High-voltage test halls move power transformers between assembly, drying and test stations. Cranes for this weight are slow and block the hall. The hall needs a powered low-deck rail transfer cart that carries one transformer forward and back on straight, level, flush track. It may stand idle for weeks, then must run at once without charging. Open live conductors in the floor are not allowed.

The maker is a heavy steel fabricator building six carts a year. It has no machine that takes a whole frame, only portable tools, and the volume pays for no press tools. This is a middle-priced product: reliability comes before the last saving.

| Subject | Target or limit |
|---|---|
| Payload | 300 t on four feet, 400 × 400 mm, up to 75 t each, within a central field of 2.4 × 4 m |
| Deck covers, if any | each carries one 75 t foot |
| Deck | at least 9 × 5 m; at most 700 mm above rail |
| Overall | at most 12.5 × 6.3 m; equipment beyond one deck end at most 1.25 m above rail |
| Empty mass | at most 55 t |
| Track | QU100 rails, 2,750 mm between heads; inboard grooves 60 wide, 35 deep; 2 mm uneven over the cart's length |
| Wheel load | at most 190 kN |
| Floor gap, laden | at least 20 mm |
| Travel | 16 to 20 m/min, over at least 40 m |
| Supply | 380 V three-phase, fused at 50 A, from a floor outlet at one track end |
| Flexible supply cable, if used | bending to DIN VDE 0298-3 |
| Environment | indoors, dry, IP20 |
| Safety | brakes hold without power; emergency stop at each corner |
| Service | from above and from a pit between the rails; travel drives changed without jacking |
| Delivery | empty cart lifted at four points |

---

**What the load asks of wheels and deck**

With 50 t assumed for the cart, the rails carry 350 t × 9.81 = 3,430 kN. I take rolling resistance as 1% running and 1.5% starting: 34 and 52 kN. One foot presses with 736 kN on 400 × 400 mm, so the deck needs local strength as well as a strong frame. A 2 mm rail error must neither overload one wheel nor lift a driven one.

**Choices that set the layout**

| Question | Alternatives | Decision |
|---|---|---|
| Number of wheels | 20: 172 kN average, 192 kN with the 12% spread expected from a central load | 24: 143 kN average, about 160 kN at the heaviest |
| Sharing the load | Balance beams joining pairs of bogies: 340 kN × 0.7 m = 238 kN m, so two 40 mm plates 300 deep at 200 MPa. Each beam would also cut through the diaphragm that ties the girder's webs at a cross beam | Twelve two-wheel bogies, each on its own springs |
| Driven wheels | Two: 26 kN each at starting, friction 0.18, above the 0.14 I trust | Four: 13 kN each, friction 0.09 |
| Supply | Battery: a 40 m run takes only 0.4 kWh, but it needs charging after idle weeks. Floor conductors are barred | Motor-driven cable reel outside one end |

**A deck 610 mm above the rail**

Wheel diameter sets the height. A 500 mm tread with a 25 mm flange reaches 525 mm above the rail. The girders' top flanges start at 555, leaving 30 mm for 17 mm of spring stroke. Flanges of 25 mm and a 30 mm deck finish the stack.

Two twin-web girders, open below for the bogies, stand over the rail crowns. Seven cross beams, 1,400 mm apart, join them, with a bogie under each girder in every bay. Two feet side by side in the middle of one cross beam give 736 kN × (1.425 − 0.2) m = 902 kN m. With 1 m of deck acting, the section modulus is about 4.2 million mm³, hence 214 MPa against a yield of 345; at the manholes under the feet, 865 kN m on 3.76 million give 230 MPa. Deck ribs of 25 × 260 mm stand 400 mm apart under the field; I estimate 190 MPa in them, to be tested.

**Springs that follow the rail**

Each bogie pivots in a bolster that slides upright in the girder. Two stacks of five disc springs give 25 kN/mm per bogie. The payload sinks the cart 2,943 / (12 × 25) = 9.8 mm on average, and 9 to 13 mm along its length. At 170 kN a wheel, a bolster carries 340 kN; its springs are good for 2 × 183 = 366 kN. With both wheels on a 2 mm hump it nears 320 + 2 × 25 = 370 kN, less what the frame yields.

The bolsters slide in bought self-lubricating bronze liners, shimmed to 0.1 mm play a side along the track, so the wheels stay square to the rails. Fork shims set each bogie's share. Driven bogies get 1.5 mm more than idle ones, for grip when empty.

**Wheels and drives**

Each wheel sits on a short axle between two 22224 roller bearings, which take 85 kN each at 170 kN wheel load. On a driven axle, the torque arm can raise the outboard one to about 105 kN. The outboard bearing locates the axle and the inboard one floats.

Four 5.5 kW brake motors drive through 125:1 hollow-shaft reducers. Each driven wheel gets 36 × 125 × 0.94 = 4,200 N m, or 67 kN together at 250 mm radius; the peak of 1.6 times gives 107 kN. Running needs 34 kN and starting 52 kN. Speed is 1,450 / 125 × π × 0.5 = 18.2 m/min. A torque arm leads the reaction into the bogie's pivot pin through a rubber bush, so spring movement does not strain the reducer. The drives lie outboard of the girders under four hatches.

**Keeping 53 m of cable in order**

The 28 mm cable winds in four layers of seven turns. Two turns stay on the drum, leaving about 49 m. A hysteresis coupling slips at 150 N m and keeps the cable taut both ways. A bow of six rollers turns the cable toward the floor at 215 mm radius, 7.7 cable diameters where 7.5 are required. Cam switches stop travel at either end of the winding, one way only, so the cart can drive back off.

Power passes through the hollow reel shaft and a slip ring to the cabinet. Motor and control cables run in trays through windows in the beams. Hoses bring the outboard bearings' grease points to the inboard cheeks, within reach of the pit.

**Making six a year**

| Pieces | Material | Process and what it asks |
|---|---|---|
| Beams, deck, ribs, lugs | S355; hatches S690QL | Cut plate, welded, the hatches with preheat; flat shapes, many repeated |
| Spring seats | S355 | Welded in, then milled in one plane with a portable mill; 6 mm deep faces take up distortion |
| Bolsters, bogie frames | S355 | Cut and welded, then machined; small enough for ordinary machines, so the frame needs no boring |
| Wheels | 42CrMo4 | Cast with 8° draft, machined, hardened, ground |
| Axles, pivot pins | 42CrMo4 | Turned between centres; pins hardened and ground |
| Bearing housings, caps | Ductile iron | Cast and turned |
| Pivot bushes | Phosphor bronze | Turned, pressed in |
| Reel drum and bracket | S235 | Cut, rolled or turned, welded |
| Cable guide, rollers | Acetal | Machined |
| Cabinet | DC01 sheet | Cut, folded, welded |

Bearings, springs, liners, reducers, motors, slip ring and all electrical units are bought.

**Assembly and service**

The frame is welded upside down on its deck, from the middle outward. The seats are milled, and each bogie rises into its bay with bolster and springs. Pivot pins enter through windows in the girder webs; liners go up from below. Drives descend through the hatches. Reel, cabinet and cables follow; the cable duct is then to be packed round its cables with flame-retardant foam, which isn't in the model yet.

Liners come out downward with the bogie in place, the outboard ones only with the cart lifted clear of the floor. Shims slide into the pit once the cart is on jacks and the keeper is off.

**Check against the brief**

| Target | Verdict |
|---|---|
| 300 t, 75 t feet | To be tested: cross beams hold by calculation, but the deck ribs' 190 MPa is an estimate, the springs reach their limit on a hump, and the girders, cut by the pin windows, have no sum yet. All three must be worked out before release |
| Foot on a cover | To be tested. About 270 MPa in the hatch ribs and 1.4 mm sag, but local peaks at the rib ends may reach yield and need a finer calculation first. 75 t is the limit. S355 would leave 335 / 270 = 1.24 to yield, where 1.5 is usual, so hatch plates and ribs are of S690QL, welded with preheat: 690 / 270 = 2.6 |
| Deck | Met: 9.96 × 5.56 m (at least 9 × 5), 610 mm high (at most 700) |
| Overall | Met: 11.14 m to the reel, 5.94 m over the lugs; reel 1,125 mm above rail (at most 12.5 × 6.3 m and 1,250 mm) |
| Mass | Estimated 50 t; to be weighed |
| Track fit | Met: flange 25 mm deep in a 35 mm groove, 7.5 mm from the rail and 30 mm thick, so with the cart hard over to one side it takes about 45 of the 60 mm width |
| Wheel load | About 160 kN with the load centred, 170 kN with one wheel on a 2 mm hump, but up to 370 / 2 = 185 kN with both. Shimming can add 5 kN, which reaches the 190 allowed: how far off centre a load may stand has to be settled; then to be measured |
| Floor gap | Met: 40 − 13 = 27 mm, where 20 are asked |
| Speed, distance | Met: 18.2 m/min (16 to 20), 49 m (at least 40) |
| Supply | Met running: the motors' rated currents add up to 4 × 11.5 + 2 = 48 A of the 50 A, and 34 kN asks only half their torque. Starts draw about 74 A for seconds; test with the hall's fuses |
| Cable bending | Met: 7.7 diameters where the cable moves, and 4 × 28 = 112 mm on the inside of the fixed bend into the drum, where 4 diameters are required. A 180 mm opening in the core, with the terminal box 140 mm above the shaft's axis, would leave about 2.6 there, so the opening is 260 mm long and the box sits at 92 mm, 35 mm to one side |
| IP20 | Not met yet: cabinet vents are 6 mm wide, under the 12.5 mm allowed, but the cable duct opens into the frame until its packing is added |
| Brakes, stops | Met: four spring-applied brakes hold 4 × 40 × 125 / 0.25 m = 80 kN, more than the 52 kN that starts the laden cart; four corner buttons |
| Service | Met for the drives, which leave through the hatches, and for greasing from the pit. Missed for the outboard liners, which need the cart lifted and reached from outside the rails. Will the buyer accept this, or provide a pit outside the rails? |
| Lifting | Met by calculation for plumb slings from a spreader. On holes under the flange they would chafe on its edge, so the holes lie 100 mm outside it: a 65 mm pin and a 40 mm sling leave 27 mm. If two opposite points carry all 55 t, each of their lug plates takes 135 kN on a 200 mm arm: 13 MPa, and 51 MPa in 10 mm fillets along the web. The beam behind them takes 270 kN × 1.21 m = 327 kN m, or 97 MPa; yield is 335 or more |
| Yearly volume | Six, without press tools |
| Price level | Not costed; parts and welding hours are still to be priced |

The springs cost setting time: every bogie must be shimmed within 0.25 mm on level rail to stay within 10 kN of its share. An empty driven bogie carries 65 kN, but only about 30 kN in a 2 mm dip, so its wheel grips less there: an empty start asks 1.8 kN of a wheel bearing 15, friction 0.12.

The buyer's answer about the liners also holds up the release: the model that follows has no way to draw the outboard ones from the pit.

design.py (build123d, millimetres) builds the pieces and their assembly, and ends with product, the parts list, where each made piece names the folder of its shop programs. Its other words: bodies: what moves as one, the first standing still; joins: how the copies of a body hold; joints: a tree, each at 0 in the pose drawn; stops: copies that meet at the end of a range; couples: gears, screws, belts and cables; rolls: how it runs on the floor; springs: their two ends; cables: drawn only; order: each copy with the way it comes from, and how far; show: about six seconds of the product at work; along: threaded on before the wire is fixed; bends: pressed aside as the other moves; carries: the load of its use; yearly: how many are made in a year; spec: the ratings, loads, sizes and flows of such a product; drives: what moves each axis; tools: tool points with their payload; unit: two parts of one bought reducer or screw. Part 1 of 4:

FILE: design.py
"""300 t low-deck rail transfer cart with a motor-driven cable reel.

x runs across the track, y along it, with the reel at -y. The hall's flush rails are not part of the cart:
z = 0 is where the wheel flanges reach in the rails' grooves, and the treads run RAIL_TOP higher.
The cart is drawn empty; under 300 t it sinks 9 to 13 mm on its springs."""

import math
from functools import cache

from build123d import *


# ---------------------------------------------------------------- frame
LENGTH, WIDTH = 10000, 5600
RAIL_TOP, CLEARANCE = 25, 40
BOTTOM_T, WEB_H, TOP_T, DECK_T = 20, 495, 25, 30
BOTTOM_Z = RAIL_TOP + CLEARANCE
WEB_Z = BOTTOM_Z + BOTTOM_T
TOP_Z = WEB_Z + WEB_H
DECK_UNDER = TOP_Z + TOP_T
DECK_Z = DECK_UNDER + DECK_T
INSET, WEB_T = 100, 20
TOP_W, BOTTOM_W = 300, 300
DECK_SET = 20  # the deck stands back from the flanges' edges, for its fillet weld
SIDE_X, END_Y = WIDTH / 2 - INSET, LENGTH / 2 - INSET  # outer faces of the webs
SIDE_IN, END_IN = SIDE_X - WEB_T, END_Y - WEB_T
DECK_X, DECK_Y = WIDTH / 2 - DECK_SET, LENGTH / 2 - DECK_SET
SCALE_STEP, LONG_TICK, SHORT_TICK = 500, 400, 220
FIELD_X, FIELD_Y = 1200, 2000  # the load's field in the middle of the scales
ENGRAVE_W, ENGRAVE_DEPTH = 2.5, 0.3  # the scales are engraved one kerf wide
LUG_Y, LUG_T, LUG_GAP, LUG_OUT, LUG_CHAMFER = 2800, 50, 80, 270, 40
LUG_HOLE_D, LUG_HOLE_X, LUG_HOLE_Z = 70, 200, 335  # far enough out for plumb slings to clear the flanges

GAUGE, RAIL_HEAD = 2750, 100  # between the heads of two QU100 crane rails
WHEEL_X = (GAUGE + RAIL_HEAD) / 2  # tread, bolster, springs and girder stand over the rail's crown
BAY = 1400
CROSS_YS = [k * BAY for k in range(-3, 4)]
BOGIE_YS = [y + BAY / 2 for y in CROSS_YS[:-1]]
GIRDER_IN, GIRDER_T, GIRDER_TOP_W, GIRDER_FOOT_W = 240, 25, 600, 100
GIRDER_OUT = GIRDER_IN + GIRDER_T
CROSS_W, MANHOLE_D, MANHOLE_XS = 250, 200, (-600, -200, 200, 600)
RIB_T, RIB_H, RIB_XS, OUTER_RIB_X = 25, 260, (-800, -400, 0, 400, 800), 2150  # bear 75 t on 400 x 400 anywhere in the load's field
END_RIB_T, END_RIB_H = 20, 135
HATCH_X, HATCH_Y, HATCH_W, HATCH_L, HATCH_GAP = 2155, BOGIE_YS[4], 960, 1270, 3
HATCH_SCREW, EYE_THREAD = 450, 16  # screws each way from the hatch's middle; thread for an eyebolt, plugged
# Two crossed ribs under each hatch, and gussets under the flanges at their ends, bear 75 t on 400 x 400 with 270 MPa in the ribs and 1.4 mm of sag.
HATCH_RIB_X, HATCH_RIB_T, HATCH_RIB_H, HATCH_CROSS_H, HATCH_RIB_GAP, HATCH_LEAD = 2140, 50, 170, 100, 6, 30
KNEE_H, KNEE_TOE, OUTRIGGER_KNEE_L, SIDE_KNEE_L = 150, 30, 100, 175  # the gussets
WELD_ROOM = 15  # clears the 10 mm fillet between a web and its flange
TRAY_W, TRAY_H, TRAY_T, TRAY_L = 100, 50, 5, 4400
TRAY_X, TRAY_Z, CROSS_TRAY_Y, CROSS_TRAY_FROM = 2620, 300, -4550, -1700
WINDOW_W, WINDOW_H, WINDOW_R = 130, 110, 15

# ---------------------------------------------------------------- running gear
WHEEL_D, FLANGE_H, RIM_W, FLANGE_PLAY, FLANK_ANGLE = 500, 25, 145, 7.5, 12  # the play lies between each flange and its rail
HUB_D, HUB_L, RIM_BORE, DISC_T, WHEEL_DRAFT, WHEEL_FILLET = 230, 150, 410, 50, 8, 15
ROOT_R, TIP_R, TIP_CHAMFER = 5, 8, 4
HOLD_D, WHEEL_HOLD_R = 8, 160  # holes to screw wheels and cheeks to the mill's table
CENTRE_DEPTH = 7  # centre holes in axles and pins
AXLE_Z = RAIL_TOP + WHEEL_D / 2
WHEELBASE = 800  # the pivot lies midway between the axles, at their height
DRIVE_Y = HATCH_Y + WHEELBASE / 2
# Places along an axle count outboard from the middle of the tread and hub.
BEARING_BORE, BEARING_D, BEARING_W, BEARING_AT = 120, 215, 58, 102  # spherical roller bearing 22224
BEARING_END = BEARING_AT + BEARING_W
LOCATOR_T = 2  # a ring each side fixes the outboard bearing; the inboard one floats by as much
BEARING_SEAT_AT, BEARING_SHOULDER_D = BEARING_AT - LOCATOR_T, 200
JOURNAL_D = BEARING_BORE + 0.02  # m6
SEAT_D, SEAT_TIGHT, COLLAR_D = 130, 0.09, 140  # H7/s6
NUT_D, NUT_W, AXLE_PITCH, RELIEF_D, AXLE_END = 155, 26, 2, 116.5, 187  # locknut KMFE 24, M120 x 2
SEAL_D, SEAL_W, SEAL_AT = 170, 15, 83  # seal DIN 3760 140 x 170 x 15
CHEEK_AT, CHEEK_T, CHEEK_HALF, CHEEK_LOW, CHEEK_TOP, AXLE_SLOT = 112, 40, 580, -180, 220, 130
SPOT_D, SPOT_DEPTH = 304, 2  # faced for the housings' flanges
CHEEK_HOLDS = [(x, y) for x in (-170, 170) for y in (-120, 60)]
CHEEK_OUT = CHEEK_AT + CHEEK_T - SPOT_DEPTH
HOUSING_D, HOUSING_PLAY, HOUSING_FLANGE_D, HOUSING_FLANGE_T, CAP_PCD = 240, 0.04, 292, 18, 266
CAP_AT = CHEEK_OUT + HOUSING_FLANGE_T
CAP_T, CAP_ROOM_D, CAP_ROOM_END, CAP_END, NIPPLE_R = 14, 195, 191, 206, 85
NECK_D, NECK_SEAL_D, NECK_SEAL_W = 110, 140, 12  # seal DIN 3760 110 x 140 x 12
GREASE_HOLE_D, AXLE_NOTCH_W, AXLE_NOTCH_RISE = 60, 150, 20
HOSE_D, HOSE_X, HOSE_Y, ELBOW_H, ELBOW_OUT, UNION_H = 6, 170, 180, 10, 18, 18  # each outboard bearing is greased from the inboard cheek
PIN_D, PIN_PLAY, BUSH_D, BUSH_L, BUSH_FLANGE_D, BUSH_FLANGE_T = 90, 0.1, 100, 80, 130, 5  # the pin is H7/e8 in the bolster
TUBE_D, TUBE_END_D, TUBE_NIPPLE_AT, TUBE_NIPPLE_TURN = 160, 150, -60, -60  # the cheeks lie against its shoulders
TUBE_FIT = TUBE_END_D + 0.1
TIE_D, TIE_Y, TIE_HOLE_D, TIE_SPIGOT_L = 40, -135, 25, 30  # sets the cheeks in line for welding
KEEPER_T, KEEPER_L, KEEPER_W, KEEPER_EDGE, KEEPER_BOLT_X, KEEPER_BOLT_Y = 12, 126, 160, 32, 42, 62
PIN_HEAD = 40  # how far a pin stands out of the bolster, into the girder's windows
WHEEL_KEY, GEAR_KEY, REEL_KEY = (32, 18, 11), (25, 14, 9), (14, 9, 5.5)  # DIN 6885: width, height, depth in the shaft
WHEEL_KEY_L, GEAR_KEY_L, REEL_KEY_L = 125, 280, 110

# ---------------------------------------------------------------- suspension; heights count from the pivot
# Each pivot pin sits in a bolster that slides upright in the girder and carries it on two stacks of disc springs, 25 kN/mm together.
# Empty, a driven bogie bears 65 kN, and 30 kN in a 2 mm dip of the rail. With 300 t on the load's field a wheel bears 160 kN at most, and 170 kN on a 2 mm hump.
# The seats are milled in one plane in the welded frame, and the stacks come in matched pairs. On level rail, each bogie is then shimmed
# to its stacks' set within 0.25, which keeps it within 10 kN of its share; a pack may be 0 to 9 thick, and slides out through the inner web with the cart on jacks.
SPRING_D, SPRING_BORE, SPRING_T, SPRING_H, SPRING_COUNT = 200, 102, 11.25, 16.2, 5  # EN 16983 A 200, 183 kN at 3.15 each, in series
SPRING_AT, SPRING_SET = 120, 0.5  # an idle bogie's stacks are set so far by the empty cart
SHIM_T, THIN_SHIM_T, SHIM_SLOT, SHIM_EYE_D = 2, 0.5, 26, 12
IDLE_PACK, DRIVEN_PACK = (THIN_SHIM_T, SHIM_T, SHIM_T), (SHIM_T, SHIM_T, SHIM_T)
DRIVEN_SET = sum(DRIVEN_PACK) - sum(IDLE_PACK)  # puts more of the empty cart's weight on the driven bogies
STACK_FREE = SPRING_COUNT * SPRING_H
STACK_L = STACK_FREE - SPRING_SET
BUMP, DROOP = 17, 4  # up, the spring guides meet the girder's top flange before the discs are flat; down, the pin meets its windows
SPRING_SEAT_W, SPRING_SEAT_T, SPRING_FACE_D, SPRING_FACE_DEPTH = 260, 40, 210, 6  # the faces' depth takes up what the welding moves
SPRING_SEAT_Y = TOP_Z - AXLE_Z - SPRING_SEAT_T
SPRING_FACE_Y = SPRING_SEAT_Y + SPRING_FACE_DEPTH
MANDREL_D, MANDREL_COLLAR_D, MANDREL_COLLAR_T, MANDREL_HOLE_D, MANDREL_SPIGOT_L = SPRING_BORE - 1, 120, 6, 25, 35
BOLSTER_W, BOLSTER_T, BOLSTER_SET, LEG_W, LEG_T, LEG_LOW = 190, 60, 3, 200, 50, -150  # the top stands back from the legs' sliding faces
BOLSTER_TOP = SPRING_FACE_Y - STACK_L - MANDREL_COLLAR_T - sum(IDLE_PACK)
BOLSTER_UNDER = BOLSTER_TOP - BOLSTER_T
MANDREL_L = TOP_Z - AXLE_Z - BUMP - BOLSTER_TOP - sum(IDLE_PACK)
# Each leg's outer corners slide in two self-lubricating bronze L gibs, bolted to the web over shims and backed by welded bars.
LINER_L, LINER_H, LINER_LAP, LINER_SIDE_T, LINER_END_T, LINER_LEAD = 305, 45, 30, 10, 25, 3
LINER_Y, LINER_BOLT_PITCH, LINER_TAP = -10, 200, 28
LINER_SHIM_L, SIDE_SHIM_T, ANGLE_SHIM_T = 300, 1.5, 0.5  # chosen at fitting; the angle shim sets the bogie square to the track
SIDE_PLAY, END_PLAY, BOGIE_PLAY = 0.2, 0.1, 1  # each side: legs to liners across the track (1.5 mrad of camber) and along it (0.5 mrad of skew), bushes to legs
LEG_OUT = GIRDER_IN - SIDE_SHIM_T - ANGLE_SHIM_T - LINER_SIDE_T - SIDE_PLAY
LEG_AT = LEG_OUT - LEG_T
TUBE_HALF = LEG_AT - BOGIE_PLAY - BUSH_FLANGE_T
LINER_BOLT_AT = LEG_W / 2 + END_PLAY + LINER_END_T / 2
HORN_W, HORN_L = 40, 240  # the bars are set to a gauge in the finished frame
PIN_WINDOW_W, PIN_WINDOW_TOP, SHIM_WINDOW_TOP = 140, 112, 220
WAIST_X, WAIST_GAP = 125, 2.5  # the cheeks' waists meet the bolster and end the rocking
WAIST_Y = BOLSTER_UNDER - WAIST_GAP
ROCK = round(math.degrees(math.acos(WAIST_Y / math.hypot(BOLSTER_W / 2, BOLSTER_UNDER)) - math.atan2(BOLSTER_W / 2, BOLSTER_UNDER)), 2)

# ---------------------------------------------------------------- travel drives
RATIO, MOTOR_RPM, MOTOR_NM, EFFICIENCY = 125, 1450, 36, 0.94
GEAR_AT, GEAR_W, GEAR_BORE, GEAR_HUB_D, GEAR_PAD_D = 330, 350, 90, 140, 290  # hollow shaft 90 H7
GEAR_END = GEAR_AT + GEAR_W
GEAR_PCD, GEAR_BOLTS, MOTOR_AT = 250, 8, 420  # eight M16 of grade 10.9 at 280 N m grip 12 kN m
MOTOR_FLANGE_D, MOTOR_PCD, MOTOR_SPIGOT_D, MOTOR_FLANGE_T, MOTOR_SHAFT_D, MOTOR_SHAFT_L = 300, 265, 230, 14, 38, 80  # IEC FF265
MOTOR_D, MOTOR_L, COWL_D, COWL_L, MOTOR_BOX_AT, MOTOR_BOX_Z = 220, 330, 260, 170, 170, 120  # frame 132 with brake
ARM_L = WHEELBASE / 2
ARM_T, ARM_RING_D, ARM_HOLE_D, ARM_EYE_D = 25, 300, 150, 130
STUB_D, RUBBER_D, RUBBER_L = 50, 80, 50
ARM_BORE = RUBBER_D - 0.08
DISC_D, DISC_H, LOCK_WASHER_T = 120, 20, 3.4  # the disc keeps the reducer on its axle; its bolt takes 80 N m

# ---------------------------------------------------------------- cable reel; places along its shaft are the cart's x
REEL_Y, REEL_Z, REEL_D, RIM_TUBE_D, RIM_WALL, DRUM_T = -5630, 640, 1020, 20, 2, 4
DRUM_FROM, DRUM_TO = 110, 330
RIM_R = (REEL_D - RIM_TUBE_D) / 2
RIM_OUT = RIM_TUBE_D / 2 - DRUM_T  # each rim lies outside its disc, flush with the inner face; the weld fills the groove between them
DRUM_R = RIM_R - math.sqrt((RIM_TUBE_D / 2) ** 2 - RIM_OUT**2)
CORE_D, DRUM_WEB_AT, DRUM_WEB_T = 500, 200, 8
COVER_D, COVER_T, COVER_PCD, COVER_TURN, COVER_OPENING = 470, 3, 420, 4, 380
SIGHT_SLOT, SIGHT_SLOT_W = [(-20, 458), (60, 435), (123, 375)], 22
PLATE_W, PLATE_H, PLATE_T, PLATE_R, PLATE_TURN, PLATE_RIVETS = 135, 90, 1, 425, -20, (120, 75)
CABLE_D, CABLE_TURNS, CABLE_LAYERS, LAYER, DEAD_TURNS = 28, 7, 4, 25, 2  # 53 m, of which the dead turns stay on the drum
ENTRY_AT, ENTRY_W, ENTRY_L = 290, 40, 260  # the cable's way into the core
SHAFT_D, SHAFT_BORE, SHAFT_FROM, SHAFT_TO = 50, 28, -540, 240
REEL_HUB_D, REEL_HUB_COLLAR_D, REEL_HUB_FROM, HUB_SCREW_AT = 90, 120, 84, 97
FRONT_POST_X, REAR_POST_X, GUSSET_X, POST_T, POST_SLOT = 10, -295, -590, 15, 64
UNIT_SQUARE, UNIT_BOLTS, UNIT_T, UNIT_H, UNIT_SCREW_AT = 143, 111, 16, 55, 48  # flange bearing UCF210
REEL_GEAR_X, REEL_GEAR_W, REEL_STAY, REEL_RATIO = -135, 160, 170, 100
RING_FROM, RING_TO, RING_D, RING_STAY, RING_SCREW_AT = -570, -365, 220, 150, -380
CAM_BOX_D, CAM_BOX_L = 110, 60  # the geared limit switch on the slip ring's end
BASE_FROM, BASE_TO, BASE_END, BASE_T = -600, 60, -5840, 20
BASE_Z = WEB_Z + BASE_T
BACK_FROM, BACK_TO, BACK_T, BACK_TOP = -600, -250, 20, 560
BACK_BOLTS = [(x, z) for x in (-510, -360) for z in (170, 420, 510)]
BRACE_Y, BRACE_H = -5700, 270
GUIDE_X, GUIDE_Y, GUIDE_W, GUIDE_L = 220, -5470, 180, 120
GUIDE_H = BASE_Z - BOTTOM_Z  # it clears the floor as the frame does
THROAT_W, THROAT_H, THROAT_R, GUIDE_MOUTH, GUIDE_EDGE, GUIDE_SCREWS = 120, 31, 14, 4, 3, (148, 44)  # wide, so that the cable runs within 3 degrees of every turn
GUIDE_ARM_FROM, GUIDE_ARM_TO, GUIDE_ARM_W, GUIDE_ARM_T = -55, 330, 80, 15
GUIDE_ARM_BOLTS = [(x, GUIDE_Y + dy) for x in (-30, 35) for dy in (-20, 20)]
CABLE_Z = BASE_Z - THROAT_H + 1 + CABLE_D / 2
# A bow of rollers between the drum's discs turns the taut cable into the guide; DIN VDE 0298-3 asks for a radius of 7.5 cable diameters.
# It is as wide as the drum allows; raised cheeks with round rims keep the cable on the rollers, and a hoop keeps it between the cheeks when it is slack.
BOW_Y, BOW_R, BOW_START, BOW_PITCH, BOW_ROLLERS, BOW_T = -5415, 215, 20, 20, 6, 6
BOW_RISE, BOW_CLEAR, BOW_NOSE, BOW_END = 30, 5, 140, -72  # the cheeks' height over the rollers and gap to the discs; the angles at which their rims end
BOW_Z = CABLE_Z + CABLE_D / 2 + BOW_R
BOW_GAP = DRUM_TO - DRUM_FROM - 2 * (DRUM_T + BOW_CLEAR + BOW_T)
ROD_D, HOOP_ANGLE, HOOP_FROM, HOOP_TO, HOOP_BEND_R = 10, -20, 205, 345, 25
ROLLER_D, ROLLER_W, ROLLER_BORE, ROLLER_PIN_D, ROLLER_TAP = 50, BOW_GAP - 2, 20.4, 20, 14
SLACK_ANGLE, SLACK_THREAD, SLACK_L, SLACK_SUNK = -50, 18, 45, 1  # a light sensor, sunk in its cheek, sees the cable while it lies on the bow
SLACK_LEAD = (50, BASE_Z + 8)  # where its lead enters the end web

# ---------------------------------------------------------------- fittings and cabinet
STOP_Y, SENSOR_Y, CORNER_Z, STOP_SCREWS, SENSOR_SCREWS, LEAD_HOLE_D = 4770, 4855, 505, 56, 56, 12
SOCKET_PLATE_X, SOCKET_Z, SOCKET_PLATE, SOCKET_PLATE_SCREWS = 1240, 355, (220, 125, 5), (196, 101)
SOCKET_X, SOCKET_SCREWS, SOCKET_HOLE_D = 1290, 56, 44
SOCKET_NOSE, COUPLING_THREAD, COUPLING_L = 22, 32, 12
SWITCH_X, SWITCH_PITCH, SWITCH_THREAD, SWITCH_THREAD_L, SWITCH_NECK = 1185, 50, 22, 16, 25  # the key switch above
CONTACT_BLOCK, SWITCH_OPENING = (30, 40, 46), (44, 104, 6)  # holder with contact blocks for a 22 mm switch; the end web's opening for both
COPE_L, COPE_H, COPE_R = 120, 150, 25  # the girder's inner web and its welds stop clear of the switches and their leads
BEACON_X, BEACON_Z, BEACON_SCREWS = -2480, 420, 96
CAB_LEFT, CAB_W, CAB_H, CAB_D, CAB_T = -2230, 1000, 550, 436, 3
CAB_RIGHT, CAB_X, CAB_Z = CAB_LEFT + CAB_W, CAB_LEFT + CAB_W / 2, WEB_Z + CAB_H / 2
CAB_BACK = -LENGTH / 2
CAB_FRONT = CAB_BACK - CAB_D
CAB_BEND_R, OPENING_X, OPENING_W, OPENING_H = 4, -1685, 810, 450
STAND_XS, STAND_W, STAND_L, STAND_WALL, CAB_BOLT_ZS = (-2150, -1310), 100, 440, 12, (170, 500)
ACCESS_D = 32  # lets a socket wrench through the front to the bolts behind the latch's side
DUCT_X, DUCT_Z, DUCT_W, DUCT_H, DUCT_WALL = -1950, 145, 250, 80, 5
DUCT_MOUTH = (DUCT_W - 2 * DUCT_WALL + 2, DUCT_H - 2 * DUCT_WALL + 2, DUCT_WALL + 1)  # no cut edge stands into the duct
DOOR_T, DOOR_DEPTH, DOOR_GAP, DOOR_H, DOOR_BEND_R = 2, 18, 2, 544, 2
DOOR_FACE = CAB_FRONT - CAB_T - DOOR_GAP - DOOR_DEPTH
HINGE_R, HINGE_L, HINGE_ZS = 8, 45, (190, 530)
HINGE_X, HINGE_Y = CAB_RIGHT + HINGE_R + 1, CAB_FRONT - 11
DOOR_STOP = (BASE_FROM - HINGE_X, BASE_END - HINGE_Y)  # the open door comes to rest on the reel bracket's corner
DOOR_OPEN = round(180 + math.degrees(math.atan2(DOOR_STOP[1], DOOR_STOP[0]) - math.asin((HINGE_Y - DOOR_FACE) / math.hypot(*DOOR_STOP))), 2)
LATCH_X, LATCH_HOLE_D, LATCH_SCREWS = -2110, 22.5, 40
CLINCH = {5: (6.4, 8.7, 2), 6: (8.7, 11, 4)}  # self-clinching nuts by thread: hole, body, height
PANEL_X, PANEL_Z, PANEL_W, PANEL_H, PANEL_T, STANDOFF_L, STANDOFF_D = OPENING_X, 385, 790, 380, 5, 20, 8.7
PANEL_SCREWS = [(PANEL_X + dx, PANEL_Z + dz) for dx in (-380, 380) for dz in (-25, 175)]
PANEL_Y = CAB_BACK - STANDOFF_L - PANEL_T
DIN_W, DIN_H, DIN_T = 35, 7.5, 1  # top-hat rail to EN 60715
UPPER_Z, LOWER_Z, TERMINAL_Z = 470, 285, 235
DIN_X, DIN_L, DIN_SCREWS, TERMINAL_RAIL_L, TERMINAL_SCREWS = -1510, 410, 350, 250, 200
INVERTER_XS, INVERTER_Z, INVERTER, INVERTER_SCREWS = (-1975, -1805), 435, (150, 230, 180), (120, 250)
RESISTOR_X, RESISTOR_YS, RESISTOR_SCREWS = -1600, (-5270, -5360), 320
FAN_Y, FAN_Z, FAN_SCREWS = -5230, 480, 105
VENT_W, VENT_L, VENT_PITCH, VENT_COUNT, INLET_Z = 6, 84, 12, 8, 220
FEED_Y, REEL_LEAD_Y, LIMIT_LEAD_Y, GLAND_Z = -5250, -5040, -5170, 592
ISOLATOR_X, ISOLATOR, ISOLATOR_SCREWS = -1345, (72, 84, 82), (96, 60)  # in the roof, its handle 0.6 m above the floor
EARTH_X, EARTH_Z, EARTH_WAYS, EARTH_PITCH, EARTH_BAR, EARTH_SCREWS = -1760, 212, 8, 12, (124, 14, 16), 110  # the panel's earth bar
STUD_D, STUD_L = 6, 16  # earth studs of cabinet and door, one lug on each
WALL_EARTH, DOOR_EARTH, FRAME_EARTH, DRUM_EARTH = (-5340, 400), (-1340, 300), (-1780, DUCT_Z), (-145, 12)
ANTENNA_Y, ANTENNA_Z, ANTENNA_THREAD = -5350, 560, 12
# Gear on the top-hat rails: middle x, middle z, width, height, depth
GEAR = {
    "Breaker-1": (ISOLATOR_X, UPPER_Z, 54, 85, 80),
    "Main contactor-1": (-1410, UPPER_Z, 55, 90, 115),
    "Inverter breaker-1": (-1475, UPPER_Z, 54, 85, 80),
    "Inverter breaker-2": (-1535, UPPER_Z, 54, 85, 80),
    "Reel starter-1": (-1592, UPPER_Z, 45, 90, 95),
    "Brake breaker-1": (-1640, UPPER_Z, 36, 85, 80),
    "Brake contactor-1": (-1688, UPPER_Z, 45, 70, 85),
    "Control breaker-1": (-1395, LOWER_Z, 54, 85, 80),
    "Phase monitor-1": (-1440, LOWER_Z, 23, 90, 100),
    "Power supply-1": (-1490, LOWER_Z, 60, 110, 115),
    "Radio receiver-1": (-1582, LOWER_Z, 105, 100, 65),
    "Safety relay-1": (-1668, LOWER_Z, 45, 100, 115),
    "Terminal strip-1": (DUCT_X, TERMINAL_Z, 230, 56, 60),
}

BASE = (Align.CENTER, Align.CENTER, Align.MIN)
HANG = (Align.CENTER, Align.CENTER, Align.MAX)
FROM_EDGE = (Align.CENTER, Align.MIN)


# ================================================================ shared shapes
def polar(radius, degrees):
    return radius * math.cos(math.radians(degrees)), radius * math.sin(math.radians(degrees))


def contour(start, steps, bore=False, edge=1.0):
    """(radius, z) points of a stepped shaft or bore. steps: (diameter, where it ends); the standing corners are chamfered."""
    into, points = 1 if bore else -1, []
    for k, (d, end) in enumerate(steps):
        r = d / 2
        before, after = (min(edge, into * (steps[j][0] - d) / 2) if 0 <= j < len(steps) else edge for j in (k - 1, k + 1))
        points += [(r + into * before, start), (r, start + before)] if before > 0 else [(r, start)]
        points += [(r, end - after), (r + into * after, end)] if after > 0 else [(r, end)]
        start = end
    return [p for k, p in enumerate(points) if k == 0 or math.dist(p, points[k - 1]) > 1e-6]


def turned(outside, inside=None, rounded=(), radius=0):
    """A solid of revolution about z between two contours, with a radius at the points in rounded."""
    inside = inside or [(0, outside[0][1]), (0, outside[-1][1])]
    with BuildPart() as part:
        with BuildSketch(Plane.XZ) as section:
            Polygon(*outside, *reversed(inside), align=None)
            for r, z in rounded:
                fillet(section.vertices().sort_by_distance((r, z, 0))[0], radius)
        revolve(axis=Axis.Z)
    return part.part


def between_centres(outside):
    """A solid shaft with a 60 degree centre hole in each end."""
    start, end, mouth = outside[0][1], outside[-1][1], CENTRE_DEPTH * math.tan(math.radians(30))
    return turned(outside, [(mouth, start), (0, start + CENTRE_DEPTH), (0, end - CENTRE_DEPTH), (mouth, end)])


def strip(width, length, thickness, holes=(), d=0):
    """A rectangular plate on z = 0, with holes of one size."""
    with BuildPart() as part:
        with BuildSketch():
            Rectangle(width, length)
            if holes:
                with Locations(*holes):
                    Circle(d / 2, mode=Mode.SUBTRACT)
        extrude(amount=thickness)
    return part.part


def keyseat(key, length, shaft_d, at):
    """The room that a round-ended key takes in the +y side of a shaft along z."""
    with BuildPart() as part:
        with BuildSketch(Plane.XZ.offset(key[2] - shaft_d / 2)):
            with Locations((0, at)):
                SlotOverall(length, key[0], rotation=90)
        extrude(amount=-key[1])
    return part.part


def keyway_top(key, bore):
    return bore / 2 - key[2] + key[1] + 0.3


def keyway(key, bore, start, end):
    """A hub's keyway on the +y side of a bore along z."""
    with BuildPart() as part:
        with BuildSketch(Plane.XY.offset(start)):
            Rectangle(key[0], keyway_top(key, bore), align=FROM_EDGE)
        extrude(amount=end - start)
    return part.part


def pair(across):
    return [(-across / 2, 0), (across / 2, 0)]


def upright_pair(across):
    return [(0, -across / 2), (0, across / 2)]


def corners(wide, high):
    return [(x, y) for x in (-wide / 2, wide / 2) for y in (-high / 2, high / 2)]


def ring(pcd, count, turn):
    return [polar(pcd / 2, turn + k * 360 / count) for k in range(count)]


def about(centre, points):
    return [(centre[0] + x, centre[1] + y) for x, y in points]


CAP_BOLTS = ring(CAP_PCD, 4, 45)
ARM_BOLTS = ring(GEAR_PCD, GEAR_BOLTS, 180 / GEAR_BOLTS)
MOTOR_BOLTS = ring(MOTOR_PCD, 4, 45)
KEEPER_BOLTS = about((0, KEEPER_BOLT_Y), pair(2 * KEEPER_BOLT_X))
COVER_BOLTS = ring(COVER_PCD, 6, COVER_TURN)
LINER_BOLTS = upright_pair(LINER_BOLT_PITCH)
HOSE_PORTS = about((0, HOSE_Y), pair(2 * HOSE_X))
SWITCHES = about((SWITCH_X, SOCKET_Z), upright_pair(SWITCH_PITCH))
HATCH_YS = [y + dy for y in (-HATCH_Y, HATCH_Y) for dy in (-HATCH_SCREW, HATCH_SCREW)]


# ================================================================ frame
def scale_lines():
    """The engraved centring scales on one half of the deck; the seam between the halves is their centre line."""
    steps = int(DECK_Y // SCALE_STEP)
    lines = [((0, k * SCALE_STEP), (SHORT_TICK if k % 2 else LONG_TICK, k * SCALE_STEP)) for k in range(-steps, steps + 1) if abs(k * SCALE_STEP) not in (0, FIELD_Y)]
    lines += [((0, y), (FIELD_X, y)) for y in (-FIELD_Y, FIELD_Y)] + [((FIELD_X, -FIELD_Y), (FIELD_X, FIELD_Y)), ((0, 0), (DECK_X, 0))]
    for k in (-1, 1, 2):
        half = SHORT_TICK if k % 2 else LONG_TICK
        lines.append(((FIELD_X + k * SCALE_STEP, -half), (FIELD_X + k * SCALE_STEP, half)))
    return lines


@cache
def make_deck_plate():
    with BuildPart() as part:
        with BuildSketch():
            Rectangle(DECK_X, 2 * DECK_Y, align=(Align.MIN, Align.CENTER))
            with Locations((HATCH_X, -HATCH_Y), (HATCH_X, HATCH_Y)):
                RectangleRounded(HATCH_W + 2 * HATCH_GAP, HATCH_L + 2 * HATCH_GAP, WINDOW_R + HATCH_GAP, mode=Mode.SUBTRACT)
        extrude(amount=DECK_T)
        with BuildSketch(Plane.XY.offset(DECK_T)):
            for (x0, y0), (x1, y1) in scale_lines():
                with Locations(((x0 + x1) / 2, (y0 + y1) / 2)):
                    Rectangle(x1 - x0 + ENGRAVE_W, y1 - y0 + ENGRAVE_W)
        extrude(amount=-ENGRAVE_DEPTH, mode=Mode.SUBTRACT)
    return part.part


@cache
def make_hatch():
    """Flush cover over a travel drive; it lies on the beams' flanges all round, and is lifted by an eyebolt."""
    with BuildPart() as part:
        with BuildSketch():
            RectangleRounded(HATCH_W, HATCH_L, WINDOW_R)
        extrude(amount=DECK_T)
        with Locations(Plane.XY.offset(DECK_T)), Locations(*corners(2 * HATCH_SCREW, 2 * HATCH_SCREW)):
            CounterSinkHole(13.5 / 2, 26.9 / 2, counter_sink_angle=90)
        Hole(EYE_THREAD / 2)
    return part.part


OUTRIGGER_TOP = (WHEEL_X + GIRDER_TOP_W / 2, WIDTH / 2 - TOP_W)  # the open width between girder and side beam


def hatch_rib(length, height):
    """Hangs from y = 0; its cut corners lead it into the opening. It is welded along both sides, and not round its ends, which pass close by the flanges."""
    with BuildSketch() as sketch:
        Rectangle(length, height, align=(Align.CENTER, Align.MAX))
        chamfer(sketch.vertices().group_by(Axis.Y)[0], HATCH_LEAD)
    return sketch.sketch


@cache
def make_hatch_rib():
    """Runs along the track beside the reducer; the cross rib lies in its notch."""
    with BuildPart() as part:
        extrude(hatch_rib(BAY - CROSS_W - 2 * HATCH_RIB_GAP, HATCH_RIB_H), amount=HATCH_RIB_T)
        with BuildSketch():
            Rectangle(HATCH_RIB_T + 1, 2 * HATCH_CROSS_H)
        extrude(amount=HATCH_RIB_T, mode=Mode.SUBTRACT)
    return part.part


@cache
def make_hatch_cross_rib():
    with BuildPart() as part:
        extrude(hatch_rib(OUTRIGGER_TOP[1] - OUTRIGGER_TOP[0] - 2 * HATCH_RIB_GAP, HATCH_CROSS_H), amount=HATCH_RIB_T)
    return part.part


def knee(length):
    """Stands on a web at x = 0, under the flange on which a hatch rib's end bears."""
    with BuildPart() as part:
        with BuildSketch():
            Polygon((WELD_ROOM, 0), (0, -WELD_ROOM), (0, -KNEE_H), (KNEE_TOE, -KNEE_H), (length, -KNEE_TOE), (length, 0), align=None)
        extrude(amount=HATCH_RIB_T)
    return part.part


@cache
def make_outrigger_gusset():
    return knee(OUTRIGGER_KNEE_L)


@cache
def make_side_gusset():
    return knee(SIDE_KNEE_L)


@cache
def make_side_top_flange():
    return strip(TOP_W, LENGTH, TOP_T, [(HATCH_X + HATCH_SCREW - (WIDTH - TOP_W) / 2, y) for y in HATCH_YS], 12)


@cache
def make_end_top_flange():
    return strip(WIDTH - 2 * TOP_W, TOP_W, TOP_T)


@cache
def make_side_bottom_flange():
    return strip(BOTTOM_W, LENGTH, BOTTOM_T)


@cache
def make_end_bottom_flange():
    return strip(WIDTH - 2 * BOTTOM_W, BOTTOM_W, BOTTOM_T)


@cache
def make_side_web():
    with BuildPart() as part:
        with BuildSketch():
            Rectangle(LENGTH, WEB_H, align=FROM_EDGE)
            for y, screws in ((STOP_Y, STOP_SCREWS), (SENSOR_Y, SENSOR_SCREWS)):
                with Locations((-y, CORNER_Z - WEB_Z), (y, CORNER_Z - WEB_Z)):
                    Circle(LEAD_HOLE_D / 2, mode=Mode.SUBTRACT)
                    with Locations(*upright_pair(screws)):
                        Circle(5 / 2, mode=Mode.SUBTRACT)
        extrude(amount=WEB_T)
    return part.part


def end_web():
    with BuildSketch() as sketch:
        Rectangle(2 * SIDE_IN, WEB_H, align=FROM_EDGE)
        with Locations((BEACON_X, BEACON_Z - WEB_Z)):
            Circle(LEAD_HOLE_D / 2, mode=Mode.SUBTRACT)
            with Locations(*pair(BEACON_SCREWS)):
                Circle(5 / 2, mode=Mode.SUBTRACT)
    return sketch.sketch


@cache
def make_rear_web():
    with BuildPart() as part:
        extrude(end_web(), amount=WEB_T)
    return part.part


@cache
def make_front_web():
    with BuildPart() as part:
        extrude(end_web(), amount=WEB_T)
        with BuildSketch():
            with Locations((DUCT_X, DUCT_Z - WEB_Z)):
                RectangleRounded(*DUCT_MOUTH)
            with Locations((FRAME_EARTH[0], FRAME_EARTH[1] - WEB_Z)):
                Circle(8 / 2)
            with Locations((SOCKET_X, SOCKET_Z - WEB_Z)):
                Circle(SOCKET_SCREWS / 2 + 10)
            with Locations((SWITCH_X, SOCKET_Z - WEB_Z)):
                RectangleRounded(*SWITCH_OPENING)
            with Locations((SLACK_LEAD[0], SLACK_LEAD[1] - WEB_Z)):
                Circle(LEAD_HOLE_D / 2)
            with Locations((SOCKET_PLATE_X, SOCKET_Z - WEB_Z)), Locations(*corners(*SOCKET_PLATE_SCREWS)):
                Circle(6 / 2)
            with Locations(*about((0, -WEB_Z), BACK_BOLTS)):
                Circle(20 / 2)
        extrude(amount=WEB_T, mode=Mode.SUBTRACT)
    return part.part


def girder_web(window_top):
    """Windows for the pivot pins and for the cable tray, and holes for the liners' bolts."""
    sill = PIN_D / 2 + DROOP
    with BuildSketch() as sketch:
        Rectangle(2 * END_IN, WEB_H, align=FROM_EDGE)
        with Locations(*[(y, AXLE_Z - sill - WEB_Z) for y in BOGIE_YS]):
            RectangleRounded(PIN_WINDOW_W, sill + window_top, WINDOW_R, align=FROM_EDGE, mode=Mode.SUBTRACT)
        with Locations(*[(y, AXLE_Z + LINER_Y - WEB_Z) for y in BOGIE_YS]), Locations(*corners(2 * LINER_BOLT_AT, LINER_BOLT_PITCH)):
            Circle(13.5 / 2, mode=Mode.SUBTRACT)
        with Locations((0, TRAY_Z - WEB_Z)), Locations(*pair(2 * CROSS_TRAY_Y)):
            RectangleRounded(WINDOW_W, WINDOW_H, WINDOW_R, align=FROM_EDGE, mode=Mode.SUBTRACT)
    return sketch.sketch


@cache
def make_inner_girder_web():
    """Its windows pass the keepers and spring shims, and a grease gun reaches each wheel bearing's nipple through a hole. One end is coped for the switches."""
    with BuildPart() as part:
        extrude(girder_web(SHIM_WINDOW_TOP), amount=GIRDER_T)
        with BuildSketch():
            with Locations((-END_IN, SOCKET_Z - WEB_Z)):
                RectangleRounded(2 * COPE_L, COPE_H, COPE_R)
        extrude(amount=GIRDER_T, mode=Mode.SUBTRACT)
        with Locations(*[(y, AXLE_Z - WEB_Z) for y in BOGIE_YS]), Locations(*about((0, -NIPPLE_R), pair(WHEELBASE)), *HOSE_PORTS):
            Hole(GREASE_HOLE_D / 2)
    return part.part


@cache
def make_outer_girder_web():
    """Notched from below for the two drive axles."""
    with BuildPart() as part:
        extrude(girder_web(PIN_WINDOW_TOP), amount=GIRDER_T)
        with BuildSketch():
            with Locations(*pair(2 * DRIVE_Y)):
                SlotCenterToCenter(2 * (AXLE_Z + AXLE_NOTCH_RISE - WEB_Z), AXLE_NOTCH_W, rotation=90)
        extrude(amount=GIRDER_T, mode=Mode.SUBTRACT)
    return part.part


@cache
def make_girder_top_flange():
    return strip(GIRDER_TOP_W, LENGTH - 2 * TOP_W, TOP_T, [(HATCH_X - HATCH_SCREW - WHEEL_X, y) for y in HATCH_YS], 12)


@cache
def make_inner_girder_foot():
    return strip(GIRDER_FOOT_W, LENGTH - 2 * BOTTOM_W, BOTTOM_T)


@cache
def make_outer_girder_foot():
    return strip(GIRDER_FOOT_W, 2 * DRIVE_Y - AXLE_NOTCH_W, BOTTOM_T)


END_FOOT_FROM, END_FOOT_TO = DRIVE_Y + AXLE_NOTCH_W / 2, LENGTH / 2 - BOTTOM_W
OUTRIGGER_FROM = WHEEL_X + GIRDER_OUT
OUTRIGGER_FOOT = (WHEEL_X + GIRDER_IN + GIRDER_FOOT_W, WIDTH / 2 - BOTTOM_W)
END_BAY = END_IN - CROSS_YS[-1] - WEB_T / 2


@cache
def make_girder_end_foot():
    return strip(GIRDER_FOOT_W, END_FOOT_TO - END_FOOT_FROM, BOTTOM_T)


@cache
def make_diaphragm():
    return strip(2 * GIRDER_IN, WEB_H, WEB_T)


@cache
def make_cross_web():
    return strip(2 * (WHEEL_X - GIRDER_OUT), WEB_H, WEB_T, [(x, 0) for x in MANHOLE_XS], MANHOLE_D)


@cache
def make_cross_top_flange():
    return strip(2 * WHEEL_X - GIRDER_TOP_W, CROSS_W, TOP_T)


@cache
def make_cross_bottom_flange():
    return strip(2 * (WHEEL_X - GIRDER_IN - GIRDER_FOOT_W), CROSS_W, BOTTOM_T)


@cache
def make_outrigger_web():
    """The cable tray lies in the notch at its outer end."""
    with BuildPart() as part:
        with BuildSketch():
            Rectangle(SIDE_IN - OUTRIGGER_FROM, WEB_H, align=(Align.MIN, Align.MIN))
            with Locations((SIDE_IN - OUTRIGGER_FROM, TRAY_Z - WEB_Z)):
                RectangleRounded(2 * WINDOW_W, WINDOW_H, WINDOW_R, align=FROM_EDGE, mode=Mode.SUBTRACT)
        extrude(amount=WEB_T)
    return part.part


@cache
def make_outrigger_top_flange():
    return strip(OUTRIGGER_TOP[1] - OUTRIGGER_TOP[0], CROSS_W, TOP_T)


@cache
def make_outrigger_bottom_flange():
    return strip(OUTRIGGER_FOOT[1] - OUTRIGGER_FOOT[0], CROSS_W, BOTTOM_T)


def rib(length, height, thickness, copes):
    """A deck stiffener that hangs from y = 0, coped at both ends round the top flanges."""
    with BuildPart() as part:
        with BuildSketch():
            Rectangle(length, height, align=(Align.MIN, Align.MAX))
            for x, cope in zip((0, length), copes):
                with Locations((x, 0)):
                    Rectangle(2 * cope, 2 * TOP_T, mode=Mode.SUBTRACT)
        extrude(amount=thickness)
    return part.part


@cache
def make_deck_rib():
    return rib(BAY - WEB_T, RIB_H, RIB_T, 2 * [(CROSS_W - WEB_T) / 2 + 2])


@cache
def make_end_rib():
    return rib(END_BAY, END_RIB_H, END_RIB_T, [(CROSS_W - WEB_T) / 2 + 2, TOP_W - INSET - WEB_T + 2])


@cache
def make_lifting_lug():
    with BuildPart() as part:
        with BuildSketch():
            Polygon((0, 0), (LUG_OUT, 0), (LUG_OUT, WEB_H - LUG_CHAMFER), (LUG_OUT - LUG_CHAMFER, WEB_H), (0, WEB_H), align=None)
            with Locations((LUG_HOLE_X, LUG_HOLE_Z - WEB_Z)):
                Circle(LUG_HOLE_D / 2, mode=Mode.SUBTRACT)
        extrude(amount=LUG_T)
    return part.part


SEAT_HOLDS = corners(420, 210)  # fix the portable mill


def spring_seat_plate():
    with BuildPart() as part:
        add(strip(2 * GIRDER_IN, SPRING_SEAT_W, SPRING_SEAT_T, pair(2 * SPRING_AT), MANDREL_D + 5))
        with Locations(*SEAT_HOLDS):
            Hole(HOLD_D / 2)
    return part.part


@cache
def make_spring_seat():
    """Spans the girder under its top flange; the spring guides run in its holes, and the stacks bear on its two milled faces."""
    with BuildPart() as part:
        add(spring_seat_plate())
        with Locations(*pair(2 * SPRING_AT)):
            Cylinder(SPRING_FACE_D / 2, SPRING_FACE_DEPTH, align=BASE, mode=Mode.SUBTRACT)
    return part.part


@cache
def make_bolster_guide():
    """Bright square bar that takes traction and braking from a liner; it is welded on its back and ends, and not in the liner's corner."""
    with BuildPart() as part:
        Box(HORN_W, HORN_L, HORN_W, align=(Align.MIN, Align.CENTER, Align.MIN))
    return part.part


# A liner and its shims lie on the web, with their bolts on x = 0 and the bolster's leg toward -x.
LINER_BACK, LINER_W = LINER_END_T / 2, LINER_END_T + LINER_LAP
FROM_BACK = (Align.MAX, Align.CENTER)


@cache
def make_side_shim():
    with BuildPart() as part:
        with BuildSketch():
            with Locations((LINER_BACK, 0)):
                Rectangle(LINER_W, LINER_SHIM_L, align=FROM_BACK)
            with Locations(*LINER_BOLTS):
                Circle(13.5 / 2, mode=Mode.SUBTRACT)
        extrude(amount=SIDE_SHIM_T)
    return part.part


ANGLE_SHIM_H = HORN_W - SIDE_SHIM_T


@cache
def make_angle_shim():
    """Its folded leg lies between the liner and the bar; the liner's bolts hold it."""
    t, start = ANGLE_SHIM_T, LINER_BACK - LINER_W
    with BuildPart() as part:
        with BuildSketch(Plane.XZ) as section:
            Polygon((start, 0), (LINER_BACK + t, 0), (LINER_BACK + t, ANGLE_SHIM_H), (LINER_BACK, ANGLE_SHIM_H), (LINER_BACK, t), (start, t), align=None)
            for corner, radius in (((LINER_BACK, t, 0), t), ((LINER_BACK + t, 0, 0), 2 * t)):
                fillet(section.vertices().sort_by_distance(corner)[0], radius)
        extrude(amount=LINER_SHIM_L / 2, both=True)
        with Locations(*LINER_BOLTS):
            Hole(13.5 / 2)
    return part.part


def tray(length):
    """Steel channel along x, open upward."""
    with BuildPart() as part:
        Box(length, TRAY_W, TRAY_H, align=BASE)
        with Locations((0, 0, TRAY_T)):
            Box(length, TRAY_W - 2 * TRAY_T, TRAY_H, align=BASE, mode=Mode.SUBTRACT)
    return part.part


@cache
def make_cable_tray():
    return tray(TRAY_L)


CROSS_TRAY_L = TRAY_X - 200 - CROSS_TRAY_FROM


@cache
def make_cross_tray():
    return tray(CROSS_TRAY_L)


def box_tube(wide, high, wall, length):
    with BuildPart() as part:
        with BuildSketch():
            RectangleRounded(wide, high, 2 * wall)
            RectangleRounded(wide - 2 * wall, high - 2 * wall, wall, mode=Mode.SUBTRACT)
        extrude(amount=length)
    return part.part


STAND_Z = WEB_Z + 20


@cache
def make_cabinet_stand():
    with BuildPart() as part:
        add(box_tube(STAND_W, INSET, STAND_WALL, STAND_L))
        with BuildSketch(Plane.XZ):
            with Locations(*[(0, z - STAND_Z) for z in CAB_BOLT_ZS]):
                Circle(12 / 2)
        extrude(amount=INSET, mode=Mode.SUBTRACT)
    return part.part


@cache
def make_cable_duct():
    return box_tube(DUCT_W, DUCT_H, DUCT_WALL, INSET)


# ================================================================ bolster
@cache
def make_bolster_top():
    return strip(2 * (LEG_OUT - BOLSTER_SET), BOLSTER_W, BOLSTER_T, pair(2 * SPRING_AT), MANDREL_HOLE_D)


@cache
def make_bolster_leg():
    """Origin on the pivot, the keeper's side up. That face and both edges slide in the liners, and are milled on the welded bolster."""
    with BuildPart() as part:
        with BuildSketch():
            with Locations((0, LEG_LOW)):
                Rectangle(LEG_W, BOLSTER_UNDER - LEG_LOW, align=FROM_EDGE)
            with Locations(*KEEPER_BOLTS):
                Circle(12 / 2, mode=Mode.SUBTRACT)
        extrude(amount=LEG_T)
        with Locations((0, 0, LEG_T)):
            CounterSinkHole(PIN_D / 2, PIN_D / 2 + 1, counter_sink_angle=90)
    return part.part


MANDREL_OUTSIDE = contour(-MANDREL_SPIGOT_L, [(MANDREL_HOLE_D - 0.1, 0), (MANDREL_COLLAR_D, MANDREL_COLLAR_T), (MANDREL_D, MANDREL_L)], edge=2.5)


@cache
def make_spring_guide():
    """The lowest disc bears on its collar. Its spigot slides in the bolster, so that a shim pushed under the collar's chamfer lifts it."""
    return turned(MANDREL_OUTSIDE)


def fork_shim(thickness):
    """Lies under both collars of a bolster, open toward +x, outboard; a hook in its eye draws it out."""
    start, end = 0.5 - LEG_OUT, SPRING_AT + MANDREL_COLLAR_D / 2
    with BuildPart() as part:
        with BuildSketch():
            with Locations((start, 0)):
                RectangleRounded(end - start, MANDREL_COLLAR_D, 6, align=(Align.MIN, Align.CENTER))
            with Locations((end, 0)):
                SlotCenterToCenter(2 * (end + SPRING_AT), SHIM_SLOT, mode=Mode.SUBTRACT)
            with Locations((start + SHIM_EYE_D, 0)):
                Circle(SHIM_EYE_D / 2, mode=Mode.SUBTRACT)
        extrude(amount=thickness)
    return part.part


@cache
def make_spring_shim():
    return fork_shim(SHIM_T)

@cache
def make_thin_shim():
    return fork_shim(THIN_SHIM_T)


# ================================================================ bogie
@cache
def make_bogie_cheek():
    """Origin on the pivot. The axles rise through the slots; the bearing housings then fill the bores."""
    half = [(CHEEK_HALF - 45, CHEEK_LOW), (CHEEK_HALF, CHEEK_LOW + 45), (CHEEK_HALF, CHEEK_TOP - 100), (CHEEK_HALF - 100, CHEEK_TOP), (WAIST_X + 25, CHEEK_TOP), (WAIST_X, WAIST_Y)]
    with BuildPart() as part:
        with BuildSketch() as outline:
            Polygon(*half, *[(-x, y) for x, y in reversed(half)], align=None)
            fillet(outline.vertices().filter_by_position(Axis.X, -WAIST_X - 1, WAIST_X + 1), 20)
            Circle(TUBE_FIT / 2, mode=Mode.SUBTRACT)
            with Locations(*pair(WHEELBASE)):
                Circle(HOUSING_D / 2, mode=Mode.SUBTRACT)
                Rectangle(AXLE_SLOT, HOUSING_D, align=(Align.CENTER, Align.MAX), mode=Mode.SUBTRACT)
                with Locations(*CAP_BOLTS):
                    Circle(12 / 2, mode=Mode.SUBTRACT)
            for places, d in ((CHEEK_HOLDS, HOLD_D), ([(0, TIE_Y)], TIE_HOLE_D), (HOSE_PORTS, 10)):  # the ports are M10 x 1
                with Locations(*places):
                    Circle(d / 2, mode=Mode.SUBTRACT)
        extrude(amount=CHEEK_T)
        with Locations(Plane.XY.offset(CHEEK_T)), Locations(*pair(WHEELBASE)):
            Cylinder(SPOT_D / 2, SPOT_DEPTH, align=HANG, mode=Mode.SUBTRACT)
    return part.part


TIE_HALF = CHEEK_AT + TIE_SPIGOT_L
TIE_OUTSIDE = contour(-TIE_HALF, [(TIE_HOLE_D - 0.2, -CHEEK_AT), (TIE_D, CHEEK_AT), (TIE_HOLE_D - 0.2, TIE_HALF)])


@cache
def make_bogie_tie():
    return turned(TIE_OUTSIDE)


TUBE_NIPPLE = Rot(0, 0, TUBE_NIPPLE_TURN) * Pos(TUBE_D / 2, 0, TUBE_NIPPLE_AT) * Rot(0, 90, 0)
TUBE_OUTSIDE = contour(-TUBE_HALF, [(TUBE_END_D, -CHEEK_AT), (TUBE_D, CHEEK_AT), (TUBE_END_D, TUBE_HALF)])
TUBE_BORE, BUSH_SEAT_L = BUSH_D - 2, BUSH_L + 5
TUBE_INSIDE = contour(-TUBE_HALF, [(TUBE_BORE, TUBE_HALF)], bore=True, edge=(BUSH_D - TUBE_BORE) / 2 + 1)


@cache
def make_pivot_tube():
    """Grease from the nipple fills the room between the bushes and is pressed out through them."""
    with BuildPart() as part:
        add(turned(TUBE_OUTSIDE, TUBE_INSIDE))
        with Locations((0, 0, -TUBE_HALF), (0, 0, TUBE_HALF)):
            Hole(BUSH_D / 2, depth=BUSH_SEAT_L)
        with Locations(TUBE_NIPPLE):
            Hole(10 / 2, depth=TUBE_D / 2)  # M10 x 1
    return part.part


BUSH_OUTSIDE = contour(-BUSH_L, [(BUSH_D + 0.1, 0), (BUSH_FLANGE_D, BUSH_FLANGE_T)])
BUSH_INSIDE = contour(-BUSH_L, [(PIN_D + 0.2, BUSH_FLANGE_T)], bore=True)  # closes by 0.1 when the bush is pressed in


@cache
def make_pivot_bush():
    return turned(BUSH_OUTSIDE, BUSH_INSIDE)


PIN_END, STUB_END = LEG_OUT + PIN_HEAD, GEAR_AT + (RUBBER_L - ARM_T) / 2 - 0.5
PIN_OUTSIDE = contour(-PIN_END, [(PIN_D - PIN_PLAY, PIN_END)], edge=3)
DRIVE_PIN_OUTSIDE = contour(-PIN_END, [(PIN_D - PIN_PLAY, PIN_END), (STUB_D - 0.2, STUB_END)], edge=3)
KEEPER_SLOT_W = KEEPER_T + 1


def pin(outside):
    with BuildPart() as part:
        add(between_centres(outside))
        with Locations((0, KEEPER_EDGE - 0.5, 0.5 - LEG_OUT)):
            Box(PIN_D, PIN_D, KEEPER_SLOT_W, align=(Align.CENTER, Align.MIN, Align.MAX), mode=Mode.SUBTRACT)
    return part.part


@cache
def make_pivot_pin():
    return pin(PIN_OUTSIDE)


@cache
def make_drive_pivot_pin():
    """Its stub takes the torque arm's rubber bush."""
    return pin(DRIVE_PIN_OUTSIDE)


@cache
def make_keeper():
    """Its foot stands in the pin's slot, and its head shuts the spring shims in."""
    with BuildPart() as part:
        with BuildSketch():
            with Locations((0, KEEPER_EDGE)):
                RectangleRounded(KEEPER_L, KEEPER_W, 6, align=FROM_EDGE)
            with Locations(*KEEPER_BOLTS):
                Circle(13.5 / 2, mode=Mode.SUBTRACT)
        extrude(amount=KEEPER_T)
    return part.part


RIM_TO = RAIL_HEAD / 2 + FLANGE_PLAY
RIM_FROM, FLANK_ROOT = RIM_TO - RIM_W, -RIM_TO
FLANGE_R, FLANGE_FACE = WHEEL_D / 2 + FLANGE_H, FLANK_ROOT - FLANGE_H * math.tan(math.radians(FLANK_ANGLE))


def wheel_recess():
    """The cast hollow between hub and rim, on the +z side."""
    lean = math.tan(math.radians(WHEEL_DRAFT))
    floor, mouth = DISC_T / 2, HUB_L
    narrow, wide = lean * (HUB_L / 2 - floor), lean * (mouth - HUB_L / 2)
    with BuildPart() as part:
        with BuildSketch(Plane.XZ) as section:
            Polygon((HUB_D / 2 + narrow, floor), (RIM_BORE / 2 - narrow, floor), (RIM_BORE / 2 + wide, mouth), (HUB_D / 2 - wide, mouth), align=None)
            fillet(section.vertices().group_by(Axis.Y)[0], WHEEL_FILLET)
        revolve(axis=Axis.Z)
    return part.part


@cache
def make_wheel():
    """Single-flanged crane wheel, its tread centred on its hub; the flange is at -z, inboard."""
    hub, bore, middle = HUB_L / 2, SEAT_D / 2, (HUB_D + RIM_BORE) / 4
    with BuildPart() as part:
        with BuildSketch(Plane.XZ) as section:
            Polygon((bore, -hub), (middle, -hub), (middle, RIM_FROM), (FLANGE_R, RIM_FROM), (FLANGE_R, FLANGE_FACE), (WHEEL_D / 2, FLANK_ROOT), (WHEEL_D / 2, RIM_TO), (middle, RIM_TO), (middle, hub), (bore, hub), align=None)
            fillet(section.vertices().sort_by_distance((WHEEL_D / 2, FLANK_ROOT, 0))[0], ROOT_R)
            fillet(section.vertices().sort_by_distance((FLANGE_R, FLANGE_FACE, 0))[0], TIP_R)
            chamfer(section.vertices().group_by(Axis.X)[0], 1)
            chamfer([section.vertices().sort_by_distance((r, z, 0))[0] for r, z in ((FLANGE_R, RIM_FROM), (WHEEL_D / 2, RIM_TO))], TIP_CHAMFER)
        revolve(axis=Axis.Z)
        add([wheel_recess(), mirror(wheel_recess(), Plane.XY, mode=Mode.PRIVATE)], mode=Mode.SUBTRACT)
        with PolarLocations(WHEEL_HOLD_R, 4, 45):
            Hole(HOLD_D / 2)
    return part.part


@cache
def make_drive_wheel():
    with BuildPart() as part:
        add(make_wheel())
        add(keyway(WHEEL_KEY, SEAT_D, -HUB_L / 2, HUB_L / 2), mode=Mode.SUBTRACT)
    return part.part


AXLE_STEPS = [(BEARING_BORE, -BEARING_END - 1), (RELIEF_D, 4 - BEARING_END), (JOURNAL_D, 2 - HUB_L / 2), (SEAT_D + SEAT_TIGHT, HUB_L / 2),
              (COLLAR_D, BEARING_AT), (JOURNAL_D, BEARING_END - 4), (RELIEF_D, BEARING_END + 1), (BEARING_BORE, AXLE_END)]
AXLE_OUTSIDE = contour(-AXLE_END, AXLE_STEPS)
DRIVE_AXLE_END, END_TAP_DEPTH = GEAR_END - 5, 40
DRIVE_AXLE_STEPS = AXLE_STEPS + [(NECK_D, GEAR_AT), (GEAR_BORE - 0.03, DRIVE_AXLE_END)]
DRIVE_AXLE_OUTSIDE = contour(-AXLE_END, DRIVE_AXLE_STEPS)


@cache
def make_axle():
    return between_centres(AXLE_OUTSIDE)


@cache
def make_drive_axle():
    with BuildPart() as part:
        add(between_centres(DRIVE_AXLE_OUTSIDE))
        add([keyseat(WHEEL_KEY, WHEEL_KEY_L, SEAT_D, 0), keyseat(GEAR_KEY, GEAR_KEY_L, GEAR_BORE, GEAR_AT + GEAR_W / 2)], mode=Mode.SUBTRACT)
        with Locations((0, 0, DRIVE_AXLE_END)):
            Hole(20 / 2, depth=END_TAP_DEPTH)
    return part.part


SPACER_OUTSIDE = contour(-BEARING_AT, [(COLLAR_D, -HUB_L / 2)])
SPACER_INSIDE = contour(-BEARING_AT, [(BEARING_BORE + 0.1, -HUB_L / 2)], bore=True)


@cache
def make_spacer():
    return turned(SPACER_OUTSIDE, SPACER_INSIDE)


HOUSING_FROM = SEAL_AT - 4
HOUSING_OUTSIDE = contour(HOUSING_FROM, [(HOUSING_D - HOUSING_PLAY, CHEEK_OUT), (HOUSING_FLANGE_D, CAP_AT)])
HOUSING_INSIDE = contour(HOUSING_FROM, [(COLLAR_D + 8, SEAL_AT), (SEAL_D, SEAL_AT + SEAL_W), (BEARING_SHOULDER_D, BEARING_SEAT_AT), (BEARING_D, CAP_AT)], bore=True)


@cache
def make_bearing_housing():
    with BuildPart() as part:
        add(turned(HOUSING_OUTSIDE, HOUSING_INSIDE))
        with Locations(Plane.XY.offset(CAP_AT)), Locations(*CAP_BOLTS):
            Hole(13.5 / 2, depth=HOUSING_FLANGE_T)
    return part.part


@cache
def make_locating_ring():
    with BuildPart() as part:
        Cylinder(BEARING_D / 2 - 0.3, LOCATOR_T, align=BASE)
        Hole(BEARING_SHOULDER_D / 2)
    return part.part


CAP_FROM = BEARING_END + LOCATOR_T + 0.4  # the cap seats on its flange, not on the bearing
CAP_OUTSIDE = contour(CAP_FROM, [(BEARING_D - 0.1, CAP_AT), (HOUSING_FLANGE_D, CAP_AT + CAP_T), (BEARING_D, CAP_END)])
CAP_ROOM, CAP_FILLET = [(CAP_ROOM_D / 2, CAP_FROM), (CAP_ROOM_D / 2 - 1, CAP_ROOM_END)], 5  # the grease room stays as cast
NECK_BORE = [(NECK_D / 2 + 4, CAP_ROOM_END), *contour(CAP_ROOM_END, [(NECK_D + 8, CAP_END - NECK_SEAL_W), (NECK_SEAL_D, CAP_END)], bore=True)[2:]]
